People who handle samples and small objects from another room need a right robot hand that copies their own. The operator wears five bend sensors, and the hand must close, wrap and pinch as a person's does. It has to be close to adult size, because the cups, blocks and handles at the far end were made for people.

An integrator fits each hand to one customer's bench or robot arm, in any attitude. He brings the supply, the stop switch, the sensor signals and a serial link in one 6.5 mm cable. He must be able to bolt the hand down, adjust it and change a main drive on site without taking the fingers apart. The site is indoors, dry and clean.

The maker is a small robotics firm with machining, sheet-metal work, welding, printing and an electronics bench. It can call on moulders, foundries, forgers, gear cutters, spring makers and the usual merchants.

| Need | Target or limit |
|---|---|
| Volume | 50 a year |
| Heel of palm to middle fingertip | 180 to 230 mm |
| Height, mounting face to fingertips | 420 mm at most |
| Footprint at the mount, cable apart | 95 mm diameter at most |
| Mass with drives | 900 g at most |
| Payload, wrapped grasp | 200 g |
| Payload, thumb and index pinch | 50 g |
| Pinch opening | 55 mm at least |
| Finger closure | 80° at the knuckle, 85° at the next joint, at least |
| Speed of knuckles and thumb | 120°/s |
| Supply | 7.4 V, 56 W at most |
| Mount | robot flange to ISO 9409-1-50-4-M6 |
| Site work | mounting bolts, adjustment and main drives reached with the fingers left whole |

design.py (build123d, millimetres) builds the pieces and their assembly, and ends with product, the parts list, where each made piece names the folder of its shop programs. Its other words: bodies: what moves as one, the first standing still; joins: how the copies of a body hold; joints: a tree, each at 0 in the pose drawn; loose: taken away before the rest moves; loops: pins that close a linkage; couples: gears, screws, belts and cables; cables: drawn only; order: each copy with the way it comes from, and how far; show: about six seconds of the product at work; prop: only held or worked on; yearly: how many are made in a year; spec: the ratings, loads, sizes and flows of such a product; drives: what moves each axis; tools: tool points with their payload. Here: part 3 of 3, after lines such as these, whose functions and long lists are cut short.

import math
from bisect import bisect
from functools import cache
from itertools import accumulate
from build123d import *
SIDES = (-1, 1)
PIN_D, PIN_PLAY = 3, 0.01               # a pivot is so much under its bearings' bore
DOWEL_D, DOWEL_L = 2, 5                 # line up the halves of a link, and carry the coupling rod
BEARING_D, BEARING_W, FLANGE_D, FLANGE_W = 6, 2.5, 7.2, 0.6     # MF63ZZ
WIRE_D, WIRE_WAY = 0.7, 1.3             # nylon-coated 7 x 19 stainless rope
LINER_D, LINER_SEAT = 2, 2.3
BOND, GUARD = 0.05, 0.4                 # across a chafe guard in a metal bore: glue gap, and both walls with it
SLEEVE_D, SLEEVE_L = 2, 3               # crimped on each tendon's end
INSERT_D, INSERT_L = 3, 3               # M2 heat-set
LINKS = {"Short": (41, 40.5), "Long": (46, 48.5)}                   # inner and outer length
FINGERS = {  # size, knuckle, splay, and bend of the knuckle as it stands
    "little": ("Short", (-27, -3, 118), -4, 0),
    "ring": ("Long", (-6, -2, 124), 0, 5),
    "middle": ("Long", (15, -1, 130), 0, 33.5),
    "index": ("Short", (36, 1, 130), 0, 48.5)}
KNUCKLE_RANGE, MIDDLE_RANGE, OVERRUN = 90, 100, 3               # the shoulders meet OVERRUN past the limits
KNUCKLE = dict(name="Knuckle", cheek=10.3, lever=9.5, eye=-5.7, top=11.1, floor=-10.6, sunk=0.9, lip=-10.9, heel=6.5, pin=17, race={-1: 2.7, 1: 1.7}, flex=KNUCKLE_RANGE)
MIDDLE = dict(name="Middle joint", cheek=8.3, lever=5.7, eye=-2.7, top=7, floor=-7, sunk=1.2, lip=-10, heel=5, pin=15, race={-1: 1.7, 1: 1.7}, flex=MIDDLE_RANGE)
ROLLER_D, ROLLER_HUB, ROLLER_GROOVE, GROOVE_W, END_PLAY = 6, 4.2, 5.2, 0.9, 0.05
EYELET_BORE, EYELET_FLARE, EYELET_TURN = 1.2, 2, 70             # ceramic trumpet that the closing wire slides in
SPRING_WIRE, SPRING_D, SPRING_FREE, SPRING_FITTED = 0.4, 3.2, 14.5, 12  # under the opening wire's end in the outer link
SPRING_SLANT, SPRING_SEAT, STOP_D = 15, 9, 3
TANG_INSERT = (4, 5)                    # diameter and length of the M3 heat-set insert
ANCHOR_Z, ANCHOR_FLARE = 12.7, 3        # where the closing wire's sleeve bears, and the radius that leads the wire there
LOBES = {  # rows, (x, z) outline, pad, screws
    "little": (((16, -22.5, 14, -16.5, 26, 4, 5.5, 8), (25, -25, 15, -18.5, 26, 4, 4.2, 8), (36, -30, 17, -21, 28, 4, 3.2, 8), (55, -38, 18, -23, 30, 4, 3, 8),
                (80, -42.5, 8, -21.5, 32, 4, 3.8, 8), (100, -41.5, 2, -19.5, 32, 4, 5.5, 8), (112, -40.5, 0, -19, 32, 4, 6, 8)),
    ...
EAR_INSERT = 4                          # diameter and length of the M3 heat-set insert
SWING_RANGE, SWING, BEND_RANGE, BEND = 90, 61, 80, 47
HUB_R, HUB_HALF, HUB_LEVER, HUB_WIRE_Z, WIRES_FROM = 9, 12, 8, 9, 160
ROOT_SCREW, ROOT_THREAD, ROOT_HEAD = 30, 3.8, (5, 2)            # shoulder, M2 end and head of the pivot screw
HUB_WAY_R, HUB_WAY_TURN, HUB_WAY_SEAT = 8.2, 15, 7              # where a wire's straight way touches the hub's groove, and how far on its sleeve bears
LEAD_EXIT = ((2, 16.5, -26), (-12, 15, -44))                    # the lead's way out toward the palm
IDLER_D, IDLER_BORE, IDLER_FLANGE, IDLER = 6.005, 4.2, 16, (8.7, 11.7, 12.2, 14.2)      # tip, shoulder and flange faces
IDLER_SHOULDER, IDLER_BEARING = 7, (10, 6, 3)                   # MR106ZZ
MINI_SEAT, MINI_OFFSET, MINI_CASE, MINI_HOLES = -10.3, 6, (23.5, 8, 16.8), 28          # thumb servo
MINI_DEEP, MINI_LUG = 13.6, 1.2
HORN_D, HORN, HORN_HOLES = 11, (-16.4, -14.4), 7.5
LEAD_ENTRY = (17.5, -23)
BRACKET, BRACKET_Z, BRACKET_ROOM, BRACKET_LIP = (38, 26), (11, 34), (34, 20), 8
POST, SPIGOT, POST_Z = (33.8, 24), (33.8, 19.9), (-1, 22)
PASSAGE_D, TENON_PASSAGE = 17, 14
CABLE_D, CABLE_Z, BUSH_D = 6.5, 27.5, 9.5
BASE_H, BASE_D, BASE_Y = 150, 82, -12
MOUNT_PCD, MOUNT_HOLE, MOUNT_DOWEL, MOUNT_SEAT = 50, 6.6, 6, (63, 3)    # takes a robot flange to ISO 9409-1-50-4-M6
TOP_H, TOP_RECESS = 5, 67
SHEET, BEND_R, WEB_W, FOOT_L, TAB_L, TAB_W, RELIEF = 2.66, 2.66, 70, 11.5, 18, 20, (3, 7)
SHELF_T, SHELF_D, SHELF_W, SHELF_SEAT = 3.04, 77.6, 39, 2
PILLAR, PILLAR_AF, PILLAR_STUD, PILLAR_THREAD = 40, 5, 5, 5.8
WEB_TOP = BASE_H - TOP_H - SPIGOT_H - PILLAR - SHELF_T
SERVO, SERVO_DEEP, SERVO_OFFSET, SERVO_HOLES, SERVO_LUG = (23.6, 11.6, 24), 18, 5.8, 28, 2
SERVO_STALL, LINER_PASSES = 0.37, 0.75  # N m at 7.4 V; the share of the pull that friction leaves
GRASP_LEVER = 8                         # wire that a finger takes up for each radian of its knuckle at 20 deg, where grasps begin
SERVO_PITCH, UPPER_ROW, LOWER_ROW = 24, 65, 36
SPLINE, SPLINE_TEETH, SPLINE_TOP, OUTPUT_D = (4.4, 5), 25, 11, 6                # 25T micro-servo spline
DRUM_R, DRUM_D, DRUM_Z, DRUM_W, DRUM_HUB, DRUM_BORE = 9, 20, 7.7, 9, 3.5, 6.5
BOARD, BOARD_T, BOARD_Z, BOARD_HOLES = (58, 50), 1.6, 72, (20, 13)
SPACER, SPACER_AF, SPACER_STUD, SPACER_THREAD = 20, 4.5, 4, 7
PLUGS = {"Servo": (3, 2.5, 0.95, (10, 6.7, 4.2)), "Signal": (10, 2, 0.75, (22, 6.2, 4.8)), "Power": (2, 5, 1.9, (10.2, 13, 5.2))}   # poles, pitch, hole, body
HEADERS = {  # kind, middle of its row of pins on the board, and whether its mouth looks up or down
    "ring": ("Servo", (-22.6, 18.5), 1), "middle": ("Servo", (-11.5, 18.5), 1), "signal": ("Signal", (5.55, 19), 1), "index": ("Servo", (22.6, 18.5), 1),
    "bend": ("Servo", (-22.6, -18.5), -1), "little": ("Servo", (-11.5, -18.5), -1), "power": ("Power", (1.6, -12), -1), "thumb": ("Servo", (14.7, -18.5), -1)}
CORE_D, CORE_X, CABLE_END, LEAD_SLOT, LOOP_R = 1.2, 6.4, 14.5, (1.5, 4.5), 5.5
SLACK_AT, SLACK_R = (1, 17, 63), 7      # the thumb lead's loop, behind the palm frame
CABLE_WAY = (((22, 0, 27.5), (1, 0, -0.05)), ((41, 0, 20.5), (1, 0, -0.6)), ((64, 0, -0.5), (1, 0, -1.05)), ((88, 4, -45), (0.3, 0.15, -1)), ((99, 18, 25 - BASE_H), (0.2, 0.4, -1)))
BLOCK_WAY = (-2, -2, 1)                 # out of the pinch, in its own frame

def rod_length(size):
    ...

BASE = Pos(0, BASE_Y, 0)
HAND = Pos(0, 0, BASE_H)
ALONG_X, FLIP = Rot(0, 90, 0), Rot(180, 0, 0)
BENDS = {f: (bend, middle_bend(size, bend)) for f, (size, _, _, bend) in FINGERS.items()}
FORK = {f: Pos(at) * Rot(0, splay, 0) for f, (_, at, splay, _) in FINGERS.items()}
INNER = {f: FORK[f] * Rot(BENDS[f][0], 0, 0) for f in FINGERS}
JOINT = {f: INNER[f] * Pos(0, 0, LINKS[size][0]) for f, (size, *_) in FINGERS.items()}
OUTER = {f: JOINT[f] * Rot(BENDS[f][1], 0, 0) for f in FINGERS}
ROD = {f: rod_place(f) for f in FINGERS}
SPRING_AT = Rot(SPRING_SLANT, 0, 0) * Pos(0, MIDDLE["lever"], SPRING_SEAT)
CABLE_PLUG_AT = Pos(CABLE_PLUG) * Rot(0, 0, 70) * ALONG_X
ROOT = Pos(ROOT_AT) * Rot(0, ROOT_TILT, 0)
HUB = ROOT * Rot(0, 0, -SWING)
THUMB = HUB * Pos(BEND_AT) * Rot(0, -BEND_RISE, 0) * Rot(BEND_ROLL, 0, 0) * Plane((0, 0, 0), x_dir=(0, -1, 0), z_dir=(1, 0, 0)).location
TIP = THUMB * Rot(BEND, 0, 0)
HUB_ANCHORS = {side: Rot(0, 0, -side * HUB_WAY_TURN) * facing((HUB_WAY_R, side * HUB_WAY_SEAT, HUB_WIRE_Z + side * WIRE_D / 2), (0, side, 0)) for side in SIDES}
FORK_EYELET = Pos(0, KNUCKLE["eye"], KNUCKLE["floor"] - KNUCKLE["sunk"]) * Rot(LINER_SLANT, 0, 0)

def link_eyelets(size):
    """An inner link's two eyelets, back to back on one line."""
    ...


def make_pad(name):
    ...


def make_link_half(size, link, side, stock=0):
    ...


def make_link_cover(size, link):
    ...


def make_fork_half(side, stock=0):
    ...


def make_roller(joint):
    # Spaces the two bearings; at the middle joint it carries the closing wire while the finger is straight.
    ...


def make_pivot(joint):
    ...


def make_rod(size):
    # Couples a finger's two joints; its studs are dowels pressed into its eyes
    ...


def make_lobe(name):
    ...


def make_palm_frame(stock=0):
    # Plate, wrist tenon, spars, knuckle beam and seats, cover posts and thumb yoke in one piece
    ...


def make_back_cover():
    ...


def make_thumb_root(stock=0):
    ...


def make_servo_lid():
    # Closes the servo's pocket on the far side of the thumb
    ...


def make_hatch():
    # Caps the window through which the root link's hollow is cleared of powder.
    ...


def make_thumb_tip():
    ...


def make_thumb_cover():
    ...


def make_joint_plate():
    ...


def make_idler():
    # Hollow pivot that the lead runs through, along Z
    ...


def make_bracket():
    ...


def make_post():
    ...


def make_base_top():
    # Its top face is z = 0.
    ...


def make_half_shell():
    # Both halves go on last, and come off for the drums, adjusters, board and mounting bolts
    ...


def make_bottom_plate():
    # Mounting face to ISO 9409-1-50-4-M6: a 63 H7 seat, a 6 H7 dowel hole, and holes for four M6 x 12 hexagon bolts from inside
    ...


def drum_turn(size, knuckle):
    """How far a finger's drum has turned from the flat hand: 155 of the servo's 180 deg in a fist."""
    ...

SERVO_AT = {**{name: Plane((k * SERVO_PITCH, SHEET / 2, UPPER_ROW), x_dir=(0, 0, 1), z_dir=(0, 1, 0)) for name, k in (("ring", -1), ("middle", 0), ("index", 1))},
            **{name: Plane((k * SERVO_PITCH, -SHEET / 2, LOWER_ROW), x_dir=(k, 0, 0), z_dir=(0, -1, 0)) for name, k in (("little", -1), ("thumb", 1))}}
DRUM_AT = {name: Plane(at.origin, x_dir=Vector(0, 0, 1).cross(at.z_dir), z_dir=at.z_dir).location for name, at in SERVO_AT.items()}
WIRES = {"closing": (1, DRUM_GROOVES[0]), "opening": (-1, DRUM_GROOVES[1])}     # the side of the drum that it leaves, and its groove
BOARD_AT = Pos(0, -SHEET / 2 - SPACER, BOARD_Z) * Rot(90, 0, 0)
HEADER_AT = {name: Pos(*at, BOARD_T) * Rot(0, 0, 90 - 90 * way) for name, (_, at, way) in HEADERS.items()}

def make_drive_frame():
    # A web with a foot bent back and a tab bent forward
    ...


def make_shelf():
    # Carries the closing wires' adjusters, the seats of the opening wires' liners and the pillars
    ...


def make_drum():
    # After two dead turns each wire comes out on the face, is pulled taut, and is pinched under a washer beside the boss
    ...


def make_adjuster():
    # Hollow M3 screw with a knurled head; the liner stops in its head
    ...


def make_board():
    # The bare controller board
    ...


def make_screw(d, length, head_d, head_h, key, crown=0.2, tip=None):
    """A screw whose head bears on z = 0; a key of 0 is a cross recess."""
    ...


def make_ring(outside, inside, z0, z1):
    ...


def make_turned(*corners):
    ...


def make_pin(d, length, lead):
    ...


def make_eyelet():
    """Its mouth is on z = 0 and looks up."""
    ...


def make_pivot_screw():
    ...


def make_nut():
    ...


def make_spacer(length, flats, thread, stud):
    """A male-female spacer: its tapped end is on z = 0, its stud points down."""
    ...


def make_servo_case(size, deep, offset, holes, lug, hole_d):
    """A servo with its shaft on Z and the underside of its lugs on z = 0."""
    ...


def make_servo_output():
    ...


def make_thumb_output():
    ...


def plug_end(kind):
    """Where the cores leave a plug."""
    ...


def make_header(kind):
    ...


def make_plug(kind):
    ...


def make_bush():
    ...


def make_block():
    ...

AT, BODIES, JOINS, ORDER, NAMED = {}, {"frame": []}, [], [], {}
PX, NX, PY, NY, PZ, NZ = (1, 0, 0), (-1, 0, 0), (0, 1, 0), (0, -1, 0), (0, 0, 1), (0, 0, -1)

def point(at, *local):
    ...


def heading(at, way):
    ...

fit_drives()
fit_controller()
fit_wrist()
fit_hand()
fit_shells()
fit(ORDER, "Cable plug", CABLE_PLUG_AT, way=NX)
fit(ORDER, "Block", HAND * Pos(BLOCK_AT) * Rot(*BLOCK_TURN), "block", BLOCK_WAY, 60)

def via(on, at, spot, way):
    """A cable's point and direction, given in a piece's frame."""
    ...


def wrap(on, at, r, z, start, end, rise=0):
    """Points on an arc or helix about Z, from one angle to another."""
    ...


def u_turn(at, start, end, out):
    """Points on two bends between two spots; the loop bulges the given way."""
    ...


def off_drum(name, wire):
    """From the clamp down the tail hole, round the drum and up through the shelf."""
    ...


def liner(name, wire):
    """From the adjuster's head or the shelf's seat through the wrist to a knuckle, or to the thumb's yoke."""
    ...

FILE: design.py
def closing_wire(name):
    """It spans each joint freely, and bends only on the eyelets' trumpets and at its anchor."""
    inner, outer, (near, far), throat = HAND * INNER[name], HAND * OUTER[name], link_eyelets(FINGERS[name][0]), (0, 0, -EYELET_FLARE)
    anchor = outer * Pos(0, MIDDLE["eye"], MIDDLE["top"] + 1) * FLIP
    way = []
    for (start_on, start), (end_on, end) in ((("frame", HAND * FORK[name] * FORK_EYELET), (f"{name} inner", inner * near)), ((f"{name} inner", inner * far), (f"{name} outer", anchor))):
        span = end.position - start.position
        way += [via(start_on, start, throat, PZ), via(start_on, Location(), start.position, span), via(end_on, Location(), end.position, span), via(end_on, end, throat, NZ)]
    return way + [via(f"{name} outer", outer, (0, MIDDLE["eye"], ANCHOR_Z + SLEEVE_L), PZ)]


def opening_wire(name):
    """It lies round the saddles, and ends on the spring."""
    way, slant = [], math.degrees(math.asin((KNUCKLE["lever"] - MIDDLE["lever"]) / LINKS[FINGERS[name][0]][0]))
    for joint, at, near_on, far_on, meets, leaves in ((KNUCKLE, FORK[name], "frame", f"{name} inner", 0, BENDS[name][0] + slant),
                                                     (MIDDLE, JOINT[name], f"{name} inner", f"{name} outer", slant, BENDS[name][1] + SPRING_SLANT)):
        turns = [(near_on, meets), *[(far_on, (meets + leaves) / 2)] * (leaves - meets > 25), (far_on, leaves)]
        way += [via(on, HAND * at * Rot(turn, 0, 0), (0, joint["lever"], 0), PZ) for on, turn in turns]
    return way + [via(f"{name} outer", HAND * OUTER[name] * SPRING_AT, (0, 0, z), PZ) for z in (0, SPRING_FITTED + SLEEVE_L)]


def round_hub(wire):
    side = WIRES[wire][0]
    meets, crossing = WIRES_FROM + SWING + side * 90, HUB_WAY_R * math.tan(math.radians(HUB_WAY_TURN)) - HUB_WAY_SEAT
    return [*wrap("thumb root", HAND * HUB, HUB_LEVER, HUB_WIRE_Z, meets, 180 + side * (180 - HUB_WAY_TURN), side * WIRE_D / 4),
            *[via("thumb root", HAND * HUB * HUB_ANCHORS[side], (0, 0, z), PZ) for z in (crossing, SLEEVE_L)]]


def tendon(name, wire):
    end = round_hub(wire) if name == "thumb" else closing_wire(name) if wire == "closing" else opening_wire(name)
    return {"d": WIRE_D, "finish": "stainless steel", "through": off_drum(name, wire) + liner(name, wire) + end}


def into_plug(name, x):
    kind = HEADERS[name][0]
    return via("frame", BASE * BOARD_AT * HEADER_AT[name], (x, plug_end(kind), PLUGS[kind][3][2] / 2), NY)


def servo_core(name, k):
    """Core k (-1 ground, 0 supply, 1 pulse) of a base servo's lead."""
    at, side, plug = BASE * SERVO_AT[name].location, SERVO_AT[name].x_dir.X, into_plug(name, k * PLUGS["Servo"][1])
    start = via("frame", at, (SERVO[0] / 2 - SERVO_OFFSET, k * CORE_D, 3 - SERVO_DEEP), PX)
    x, y, z = plug[1]
    if not side:    # up between shelf and board, and over the board's top edge
        aside, gap = x - math.copysign(7, x), BASE_Y - (SHELF_W / 2 + SHEET / 2 + SPACER) / 2
        return [start, via("frame", BASE, (aside, -TAB_L - 0.8, WEB_TOP - 4.3), (0, -0.35, 1)), via("frame", Location(), (aside, gap, WEB_TOP + 1), PZ),
                *u_turn(Location(), (aside, gap, z + 2), (x, y, z + 2), PZ), plug]
    return [start,  # round the edge of the web and under the drum
            via("frame", BASE, (side * (WEB_W / 2 + 2), 0, LOWER_ROW - 8 + side * k * CORE_D), (0, -1, -0.6)),
            via("frame", BASE, (side * SERVO_PITCH, -19, LOWER_ROW - 15 + side * k * CORE_D), (-side, -0.7, 0)),
            via("frame", Location(), (x, y, LOWER_ROW - 3), PZ), plug]


def thumb_core(k):
    """From the thumb's servo out through the joint plate, into the root link, round its hub in a slack loop and down the wrist."""
    at, on, aside, (y, z) = HAND * THUMB, "thumb root", k * CORE_D, LEAD_ENTRY
    flat = at * Plane((0, 0, 0), x_dir=(0, y, z), z_dir=(0, z, -y)).location       # X toward the entry hole, Y along the bend axis
    span, r = math.hypot(y, z), 4.2
    return [via(on, at, (MINI_SEAT + MINI_DEEP, aside, -14), (0.4, 0, 1)), via(on, at, (4.2, aside, -6), PZ),
            via(on, flat, (0, 10, -aside), PY), *wrap(on, flat * Pos(r, 16.5), r, -aside, 180, 85),
            *wrap(on, flat * Pos(span - r, 13.5), r, -aside, 80, 0), via(on, flat, (span, 10, -aside), NY),
            *[via(on, at, Vector(spot) + (0, aside, 0), Vector(LEAD_EXIT[1]) - LEAD_EXIT[0]) for spot in LEAD_EXIT],
            via("frame", HAND * ROOT, (-5, 18, aside), (-1, 0.1, 0.1)),
            *wrap("frame", HAND * Pos(SLACK_AT) * Rot(90, 0, 0), SLACK_R + aside, 0, 40, 200),
            *[via("frame", HAND, (LEAD_SLOT[0] + aside, LEAD_SLOT[1], level), NZ) for level in (BRACKET_Z[1] + 1, -4)],
            *down_to("bend", k * PLUGS["Servo"][1], 6, -9)]


def down_to(name, x, out, inward=0):
    """Down in front of the board, and up into a plug on its lower edge."""
    kind, at = HEADERS[name][0], BASE * BOARD_AT * HEADER_AT[name]
    (_, mouth, high), end = PLUGS[kind][3], plug_end(kind)
    front = (x + inward, end, high / 2 + out)
    return [via("frame", at, (front[0], mouth - BOARD[1] - 5, front[2]), PY), *u_turn(at, front, (x, end, high / 2), PY)]


def main_core(y):
    """From the end of the main cable's sheath down through the post."""
    r = CABLE_END - CORE_X
    return [*wrap("frame", HAND * Pos(CABLE_END, y, CABLE_Z - r) * Rot(90, 0, 0), r, 0, 90, 180), via("frame", HAND, (CORE_X, y, -5), NZ)]


# Servo rail: 7.4 V, 10 A, from the outside supply through its latching stop switch, the cable plug and the main cable's red and black cores
#   to the power header and fuse F1 (8 A); the six servos would take 7.5 A together at stall, and U1 caps them at 7.4 A. The stop switch cuts this rail alone.
# Logic rail: 7.4 V, 0.1 A, unswitched, in the main cable's signal bundle; behind fuse F2, regulator U2 makes 5 V for the controller U1 and the operator's bend sensors.
# Five base servos and the thumb's servo: each has its own driver and potentiometer, and a three-core lead to its header, pulsed by U1 through 1k.
#   Each header has a resettable fuse that trips on a lasting stall, and a shunt of its own that U1 reads. When a digit meets the work,
#   U1 draws that servo's command back until it takes the current set for the grip, a third of stall at most.
# The thumb's cores are threaded one by one, and clipped into their plug afterwards.
# The serial link and five bend-sensor inputs come in the signal bundle. There is no brake, fan or joint encoder.
CORES = {-1: "black plastic", 0: "#e0341e plastic", 1: "white plastic"}
CABLES = [
    *[tendon(name, wire) for name in DRUM_AT for wire in WIRES],
    # Either wire may take the servo's 41 N, so all run in PTFE-lined steel coil, its ends bonded in their seats but free to turn in the adjusters.
    # A finger's loop spring holds 1.4 N, gives the 2 mm by which the loop tightens at half bend, and goes solid unharmed at 3.5 N.
    *[{"d": LINER_D, "finish": "stainless steel", "through": liner(name, wire)} for name in DRUM_AT for wire in WIRES],
    *[{"d": CORE_D, "finish": colour, "through": servo_core(name, k)} for name in SERVO_AT for k, colour in CORES.items()],
    *[{"d": CORE_D, "finish": colour, "through": thumb_core(k)} for k, colour in CORES.items()],
    *[{"d": 1.7, "finish": CORES[k], "through": main_core(side * 2.2) + down_to("power", side * PLUGS["Power"][1] / 2, 2 * LOOP_R)} for k, side in ((-1, 1), (0, -1))],
    {"d": 2.4, "finish": "grey plastic", "through": main_core(0) + [into_plug("signal", 0)]},
    {"d": CABLE_D, "finish": "#202022 rubber", "through": [
        *[via("frame", HAND, *stop) for stop in (((CABLE_END, 0, CABLE_Z), PX), *CABLE_WAY)], via("frame", CABLE_PLUG_AT, (0, 0, 0), PZ)]}]


def copies(name, piece):
    return [at * piece for at in AT[name]]


if __name__ == "__main__":
    assembly = Compound(children=[
        *copies("Short inner link left", make_link_half("Short", "inner", -1)),  # Short inner link left
        *copies("Short inner link right", make_link_half("Short", "inner", 1)),  # Short inner link right
        *copies("Short inner cover", make_link_cover("Short", "inner")),  # Short inner cover
        *copies("Short inner pad", make_pad("Short inner")),  # Short inner pad

        *copies("Short outer link left", make_link_half("Short", "outer", -1)),  # Short outer link left
        *copies("Short outer link right", make_link_half("Short", "outer", 1)),  # Short outer link right
        *copies("Short outer cover", make_link_cover("Short", "outer")),  # Short outer cover
        *copies("Short outer pad", make_pad("Short outer")),  # Short outer pad
        *copies("Long inner link left", make_link_half("Long", "inner", -1)),  # Long inner link left
        *copies("Long inner link right", make_link_half("Long", "inner", 1)),  # Long inner link right
        *copies("Long inner cover", make_link_cover("Long", "inner")),  # Long inner cover
        *copies("Long inner pad", make_pad("Long inner")),  # Long inner pad
        *copies("Long outer link left", make_link_half("Long", "outer", -1)),  # Long outer link left
        *copies("Long outer link right", make_link_half("Long", "outer", 1)),  # Long outer link right
        *copies("Long outer cover", make_link_cover("Long", "outer")),  # Long outer cover
        *copies("Long outer pad", make_pad("Long outer")),  # Long outer pad
        *copies("Knuckle fork left", make_fork_half(-1)),  # Knuckle fork left
        *copies("Knuckle fork right", make_fork_half(1)),  # Knuckle fork right
        *copies("Knuckle roller", make_roller(KNUCKLE)),  # Knuckle roller
        *copies("Middle joint roller", make_roller(MIDDLE)),  # Middle joint roller
        *copies("Knuckle pin", make_pivot(KNUCKLE)),  # Knuckle pin
        *copies("Middle joint pin", make_pivot(MIDDLE)),  # Middle joint pin
        *copies("Short coupling rod", make_rod("Short")),  # Short coupling rod
        *copies("Long coupling rod", make_rod("Long")),  # Long coupling rod
        *copies("Little lobe", make_lobe("little")),  # Little lobe
        *copies("Little lobe pad", make_pad("little")),  # Little lobe pad
        *copies("Ring lobe", make_lobe("ring")),  # Ring lobe
        *copies("Ring lobe pad", make_pad("ring")),  # Ring lobe pad
        *copies("Middle lobe", make_lobe("middle")),  # Middle lobe
        *copies("Middle lobe pad", make_pad("middle")),  # Middle lobe pad
        *copies("Index lobe", make_lobe("index")),  # Index lobe
        *copies("Index lobe pad", make_pad("index")),  # Index lobe pad
        *copies("Palm frame", make_palm_frame()),  # Palm frame
        *copies("Back cover", make_back_cover()),  # Back cover
        *copies("Thumb root link", make_thumb_root()),  # Thumb root link
        *copies("Thumb root pad", make_pad("root")),  # Thumb root pad
        *copies("Thumb servo lid", make_servo_lid()),  # Thumb servo lid
        *copies("Thumb hatch", make_hatch()),  # Thumb hatch
        *copies("Thumb outer link", make_thumb_tip()),  # Thumb outer link
        *copies("Thumb cover", make_thumb_cover()),  # Thumb cover
        *copies("Thumb tip pad", make_pad("tip")),  # Thumb tip pad
        *copies("Thumb joint plate", make_joint_plate()),  # Thumb joint plate
        *copies("Hollow idler", make_idler()),  # Hollow idler
        *copies("Wrist bracket", make_bracket()),  # Wrist bracket
        *copies("Wrist post", make_post()),  # Wrist post
        *copies("Base top", make_base_top()),  # Base top
        *copies("Base half shell", make_half_shell()),  # Base half shell
        *copies("Bottom plate", make_bottom_plate()),  # Bottom plate
        *copies("Drive frame", make_drive_frame()),  # Drive frame
        *copies("Adjuster shelf", make_shelf()),  # Adjuster shelf
        *copies("Drum", make_drum()),  # Drum
        *copies("Adjuster", make_adjuster()),  # Adjuster
        *copies("Controller", make_board()),  # Controller
        *copies("Servo case", make_servo_case(SERVO, SERVO_DEEP, SERVO_OFFSET, SERVO_HOLES, SERVO_LUG, 2.2)),  # Servo case
        *copies("Servo output", make_servo_output()),  # Servo output
        *copies("Thumb servo case", make_servo_case(MINI_CASE, MINI_DEEP, MINI_OFFSET, MINI_HOLES, MINI_LUG, 2.3)),  # Thumb servo case
        *copies("Thumb servo horn", make_thumb_output()),  # Thumb servo horn
        *copies("Bearing outer ring", make_turned((2.13, 0), (FLANGE_D / 2, 0), (FLANGE_D / 2, FLANGE_W), (BEARING_D / 2, FLANGE_W), (BEARING_D / 2, BEARING_W), (2.13, BEARING_W))),  # Bearing outer ring
        *copies("Bearing inner ring", make_ring(ROLLER_HUB, PIN_D, 0, BEARING_W)),  # Bearing inner ring
        *copies("Idler bearing outer ring", make_ring(IDLER_BEARING[0], 7.56, 0, IDLER_BEARING[2])),  # Idler bearing outer ring
        *copies("Idler bearing inner ring", make_ring(7.5, IDLER_BEARING[1], 0, IDLER_BEARING[2])),  # Idler bearing inner ring
        *copies("Dowel", make_pin(DOWEL_D, DOWEL_L, 0.2)),  # Dowel
        *copies("Thumb pivot screw", make_pivot_screw()),  # Thumb pivot screw
        *copies("Eyelet", make_eyelet()),  # Eyelet
        *copies("Loop spring", make_ring(SPRING_D, SPRING_D - 2 * SPRING_WIRE, 0, SPRING_FITTED)),  # Loop spring
        *copies("Spring sleeve", make_ring(STOP_D, WIRE_D, 0, SLEEVE_L)),  # Spring sleeve
        *copies("End sleeve", make_ring(SLEEVE_D, WIRE_D, 0, SLEEVE_L)),  # End sleeve
        *copies("Insert M2", make_ring(INSERT_D, 2, -INSERT_L, 0)),  # Insert M2
        *copies("Insert M3", make_ring(EAR_INSERT, 3, -EAR_INSERT, 0)),  # Insert M3
        *copies("Tang insert", make_ring(TANG_INSERT[0], 3, -TANG_INSERT[1], 0)),  # Tang insert
        *copies("Screw M1.6x3", make_screw(1.6, 3, 3, 1.6, 1.5)),  # Screw M1.6x3
        *copies("Screw M2x4", make_screw(2, 4, 3.8, 2, 1.5)),  # Screw M2x4
        *copies("Screw M2x5", make_screw(2, 5, 3.8, 2, 1.5)),  # Screw M2x5
        *copies("Screw M2x6", make_screw(2, 6, 3.8, 2, 1.5)),  # Screw M2x6
        *copies("Screw M2.5x6", make_screw(2.5, 6, 4.5, 2.5, 2)),  # Screw M2.5x6
        *copies("Screw M3x8", make_screw(3, 8, 5.5, 3, 2.5)),  # Screw M3x8
        *copies("Screw M4x10", make_screw(4, 10, 7, 4, 3)),  # Screw M4x10
        *copies("Shell screw", make_screw(3, 6, 5.7, 1.65, 2, crown=1.4)),  # Shell screw
        *copies("Tapping screw", make_screw(2.2, 6.5, 4.2, 1.83, 0, crown=0.8, tip=(0.2, 1.76))),  # Tapping screw
        *copies("Tang screw", make_screw(3, 12, 5.7, 1.65, 2, crown=1.4)),  # Tang screw
        *copies("Boss set screw", make_screw(3, 5, 0, 0, 1.5)),  # Boss set screw
        *copies("Lock nut", make_nut()),  # Lock nut
        *copies("Washer M2.5", make_ring(6, 2.7, 0, 0.5)),  # Washer M2.5
        *copies("Spacer", make_spacer(SPACER, SPACER_AF, 2.5, SPACER_STUD)),  # Spacer
        *copies("Pillar", make_spacer(PILLAR, PILLAR_AF, 3, PILLAR_STUD)),  # Pillar
        *copies("Servo header", make_header("Servo")),  # Servo header
        *copies("Servo plug", make_plug("Servo")),  # Servo plug
        *copies("Signal header", make_header("Signal")),  # Signal header
        *copies("Signal plug", make_plug("Signal")),  # Signal plug
        *copies("Power header", make_header("Power")),  # Power header
        *copies("Power plug", make_plug("Power")),  # Power plug
        *copies("Idler chafe guard", make_ring(IDLER_BORE - BOND, IDLER_BORE - GUARD, IDLER[0], IDLER[3])),  # Idler chafe guard
        *copies("Wrist chafe guard", make_ring(PASSAGE_D - BOND, PASSAGE_D - GUARD, -TOP_H, POST_Z[1])),  # Wrist chafe guard
        *copies("Cable bush", make_bush()),  # Cable bush
        *copies("Cable plug", make_turned((0, 0), (4.5, 0), (5.5, 10), (8, 14), (8, 36, 1), (6, 36), (6, 43), (5, 43), (5, 37), (0, 37))),  # Cable plug
        *copies("Block", make_block()),  # Block
    ])

# ---- The product ----
SHELL, BLACK = "#2c2f31 matt plastic", "#232426 anodised aluminium"
LINK_NAMES = [f"{size} {link}" for size in LINKS for link in ("inner", "outer")]
LOBE_NAMES = [f"{name.title()} lobe" for name in LOBES]


def made(material, finish, *names):
    return {name: {"folder": name.lower().replace(" ", "_"), "material": material, "finish": finish} for name in names}


def thread(d, pitch, start, end, male=False):
    return {"male": male, "d": d, "pitch": pitch, "from": list(start), "to": list(end)}


def hinge(name, on, moves, at, way, travel=None, now=0):
    return {"name": name, "type": "hinge", "on": on, "moves": moves, "at": point(at), "axis": heading(at, way), **({"range": [-now, travel - now]} if travel else {})}


def spacer(length, d, pitch, stud, grams):
    return {"bought": f"hex spacer M{d} x {length}, male-female", "material": "aluminium", "finish": "aluminium", "grams": grams,
            "threads": [thread(d, pitch, (0, 0, 0), (0, 0, -SPACER_THREAD)), thread(d, pitch, (0, 0, -length), (0, 0, -length - stud), True)]}


def tendon_drive(joint, name, lever, speed):
    """A servo's torque through its drum, its liner and the wire's lever; a third of stall may be held."""
    peak = SERVO_STALL * LINER_PASSES * lever / DRUM_R
    return {"joint": joint, "by": NAMED[f"{name} servo"], "rated": round(peak / 3, 3), "peak": round(peak, 3), "speed": speed}


def bent(*fingers, knuckle=None):
    return {f"{f} knuckle": 0 if knuckle is None else knuckle - BENDS[f][0] for f in fingers}


SERVO_NAME = "micro servo 23.6 x 11.6 x 29, metal gears, 25T spline, 7.4 V 1.3 A, 0.37 N m, 180 deg"
THUMB_SERVO_NAME = "sub-micro servo 23.5 x 8 x 16.8 with round metal horn, 7.4 V 1 A, 0.3 N m"
FLANGED, IDLER_NAME = "flanged ball bearing MF63ZZ 3 x 6 x 2.5", "ball bearing MR106ZZ 6 x 10 x 3"
PLUG_NAMES = {"Servo": "JST EH 3-pole, 3 A", "Signal": "JST PH 10-pole, 2 A", "Power": "XT30 2-pole, 15 A"}
OTHERS = ("little", "ring", "middle")

product = {
    "name": "Five-finger tendon-driven robot hand",
    "yearly": 50,
    "pieces": {
        **made("PA12", SHELL, *[f"{link} {part}" for link in LINK_NAMES for part in ("link left", "link right", "cover")], "Knuckle fork left", "Knuckle fork right",
               *LOBE_NAMES, "Palm frame", "Back cover", "Thumb root link", "Thumb servo lid", "Thumb hatch", "Thumb outer link", "Thumb cover", "Thumb joint plate", "Base half shell"),
        **made("rubber", "#555254 rubber", *[f"{name} pad" for name in LINK_NAMES + LOBE_NAMES]),
        **made("rubber", "#3a3a3a rubber", "Thumb root pad", "Thumb tip pad"),
        **made("aluminium 6061-T6", BLACK, "Wrist bracket", "Wrist post", "Base top", "Bottom plate"),
        **made("aluminium 6061-T6", "aluminium", "Drum"),
        **made("aluminium 5052-H32", "aluminium", "Drive frame", "Adjuster shelf"),
        **made("stainless steel 303", "stainless steel", "Knuckle roller", "Middle joint roller", "Knuckle pin", "Middle joint pin"),
        **made("alloy steel 42CrMo4", "blackened steel", "Short coupling rod", "Long coupling rod"),
        **made("brass C360", "brass", "Adjuster", "Hollow idler"),
        **made("FR4", "green", "Controller"),
        **{f"Screw {size}": {"bought": f"ISO4762 {size}", "finish": "blackened steel"} for size in ("M1.6x3", "M2x4", "M2x5", "M2x6", "M2.5x6", "M3x8", "M4x10")},
        "Dowel": {"bought": f"ISO2338 {DOWEL_D}x{DOWEL_L}"},
        "Thumb pivot screw": {"bought": f"socket shoulder screw {PIN_D} f9 x {ROOT_SCREW}, M2", "material": "stainless steel", "finish": "blackened steel", "grams": 2,
                              "threads": [thread(2, 0.4, (0, 0, -ROOT_SCREW), (0, 0, -ROOT_SCREW - ROOT_THREAD), True)]},
        "Shell screw": {"bought": "ISO7380 M3x6", "finish": "blackened steel"},
        "Tapping screw": {"bought": "TAPPING 2.2x6.5", "finish": "blackened steel"},
        "Tang screw": {"bought": "ISO7380 M3x12", "finish": "blackened steel"},
        "Boss set screw": {"bought": "ISO4026 M3x5", "finish": "blackened steel"},
        "Lock nut": {"bought": "ISO4035 M3"},
        "Washer M2.5": {"bought": "ISO7089 M2.5"},
        "Insert M2": {"bought": "INSERT M2x3"},
        "Insert M3": {"bought": "INSERT M3x4"},
        "Tang insert": {"bought": f"INSERT M3x{TANG_INSERT[1]}"},
        "Spacer": spacer(SPACER, 2.5, 0.45, SPACER_STUD, 0.9),
        "Pillar": spacer(PILLAR, 3, 0.5, PILLAR_STUD, 2.3),
        "Bearing outer ring": {"bought": FLANGED, "material": "steel", "finish": "blackened steel", "grams": 0.25},
        "Bearing inner ring": {"bought": FLANGED, "material": "steel", "finish": "steel", "grams": 0.1},
        "Idler bearing outer ring": {"bought": IDLER_NAME, "material": "steel", "finish": "steel", "grams": 0.45},
        "Idler bearing inner ring": {"bought": IDLER_NAME, "material": "steel", "finish": "steel", "grams": 0.25},
        **{name: {"bought": f"copper stop sleeve {d} x {SLEEVE_L}, crimped on its wire", "material": "copper", "finish": "copper", "grams": grams}
           for name, d, grams in (("End sleeve", SLEEVE_D, 0.08), ("Spring sleeve", STOP_D, 0.18))},
        "Eyelet": {"bought": f"grooved ceramic wire-guide eyelet, polished, bore {EYELET_BORE}, mouth R{EYELET_FLARE}", "material": "ceramic", "finish": "black", "grams": 0.1},
        "Loop spring": {"bought": f"compression spring {SPRING_WIRE} x {SPRING_D}, {SPRING_FREE} free, 8.2 solid, 0.55 N/mm", "material": "stainless steel", "finish": "steel", "grams": 0.2},
        "Servo case": {"bought": SERVO_NAME, "material": "plastic", "finish": "black plastic", "grams": 11.7},
        "Servo output": {"bought": SERVO_NAME, "material": "steel", "finish": "steel", "grams": 1, "threads": [thread(2.5, 0.45, (0, 0, SPLINE_TOP), (0, 0, SPLINE_TOP - 6))]},
        "Thumb servo case": {"bought": THUMB_SERVO_NAME, "material": "aluminium", "finish": BLACK, "grams": 8},
        "Thumb servo horn": {"bought": THUMB_SERVO_NAME, "material": "steel", "finish": "blackened steel", "grams": 1.5,
                             "threads": [thread(2, 0.4, (side * HORN_HOLES / 2, 0, MINI_SEAT - HORN[0]), (side * HORN_HOLES / 2, 0, MINI_SEAT - HORN[1])) for side in SIDES]},
        **{f"{kind} {part}": {"bought": f"{name}, keyed {part}", "material": "PA6", "finish": "yellow plastic" if kind == "Power" else "white plastic", "grams": 0.5}
           for kind, name in PLUG_NAMES.items() for part in ("header", "plug")},
        **{f"{name} chafe guard": {"bought": f"thin-wall nylon insulating sleeve for a {d} bore", "material": "PA6", "finish": "black plastic", "grams": grams}
           for name, d, grams in (("Idler", IDLER_BORE, 0.02), ("Wrist", PASSAGE_D, 0.3))},
        "Cable bush": {"bought": "snap-in strain-relief grommet that clamps a 6.5 cable, 9.5 hole", "material": "PA6", "finish": "black plastic", "grams": 0.5},
        "Cable plug": {"bought": "keyed circular plug, 2 x 10 A and 10 signal poles", "material": "PA6", "finish": "black plastic", "grams": 12},
        "Block": {"bought": "toy block 46 x 46 x 26", "material": "ABS", "finish": "#221c78 plastic", "grams": 25, "prop": True}},
    "bodies": BODIES,
    # The screws of drums, horn and idler are set with medium thread lock. Pads are on contact adhesive, and peel off.
    "joins": JOINS,
    "joints": [
        *[hinge(f"{f} knuckle", "frame", f"{f} inner", HAND * FORK[f], PX, KNUCKLE_RANGE, BENDS[f][0]) for f in FINGERS],
        *[hinge(f"{f} middle joint", f"{f} inner", f"{f} outer", HAND * JOINT[f], PX, MIDDLE_RANGE, BENDS[f][1]) for f in FINGERS],
        *[hinge(f"{f} rod", "frame", f"{f} rod", HAND * ROD[f] * Pos(0, 0, DOWEL_L - 1.5), PZ) for f in FINGERS],
        hinge("thumb swing", "frame", "thumb root", HAND * ROOT, NZ, SWING_RANGE, SWING),
        hinge("thumb bend", "thumb root", "thumb tip", HAND * THUMB, PX, BEND_RANGE, BEND),
        *[hinge(f"{name} drum", "frame", f"{name} drum", BASE * at * Pos(0, 0, DRUM_Z - 3), NZ) for name, at in DRUM_AT.items()],
        {"name": "block", "type": "slide", "on": "frame", "moves": "block", "at": point(AT["Block"][0]), "axis": heading(AT["Block"][0], BLOCK_WAY), "range": [0, 90], "loose": True}],
    "loops": [{"between": [f"{f} rod", f"{f} outer"], "at": point(HAND * ROD[f], rod_length(size), 0, -1.5), "axis": heading(ROD[f], PZ)} for f, (size, *_) in FINGERS.items()],
    # One wire pair crosses both joints of a finger, which its rod couples. The drum turns ever faster as the finger closes; it is listed at its mean ratio
    "couples": [
        *[{"follows": f"{f} drum", "drive": f"{f} knuckle", "ratio": round(drum_turn(size, KNUCKLE_RANGE) / KNUCKLE_RANGE, 2), "cable": True} for f, (size, *_) in FINGERS.items()],
        {"follows": "thumb drum", "drive": "thumb swing", "ratio": HUB_LEVER / DRUM_R, "cable": True}],
    "drives": [
        # A finger is rated where grasps begin; flat it has half of this torque, in the pinch twice and in a fist three times as much
        *[tendon_drive(f"{f} knuckle", f, GRASP_LEVER, 120) for f in FINGERS],
        tendon_drive("thumb swing", "thumb", HUB_LEVER, 120),
        {"joint": "thumb bend", "by": ["Thumb servo case-1", "Thumb servo horn-1"], "rated": 0.1, "peak": 0.3, "speed": 120}],
    "tools": [{"on": NAMED["index outer pad"], "at": point(HAND * OUTER["index"], 0, -7, 28), "payload_kg": 0.05},
              {"on": "Thumb tip pad-1", "at": point(HAND * TIP, 6, -6, 62), "payload_kg": 0.05},
              {"on": NAMED["middle inner pad"], "at": point(HAND * INNER["middle"], 0, -9, 28), "payload_kg": 0.2}],
    "cables": CABLES,
    "order": ORDER,
    "show": [
        {"move": bent(*OTHERS, knuckle=0), "seconds": 0.7},
        {"move": {**bent("index", knuckle=0), "block": 90}, "seconds": 1},
        {"move": {"thumb swing": -SWING, "thumb bend": -45}, "seconds": 1},
        {"move": bent(*FINGERS, knuckle=85), "seconds": 1.2},
        {"move": bent(*FINGERS, knuckle=0), "seconds": 1},
        {"move": {"thumb swing": 0, "thumb bend": 0}, "seconds": 0.8},
        {"move": {**bent(*FINGERS), "block": 0}, "seconds": 1}],
    "spec": {"grams": 800, "volts": 7.4, "watts": 56, "mates": [["Bottom plate-1", f"PCD {MOUNT_PCD}"]]},
}
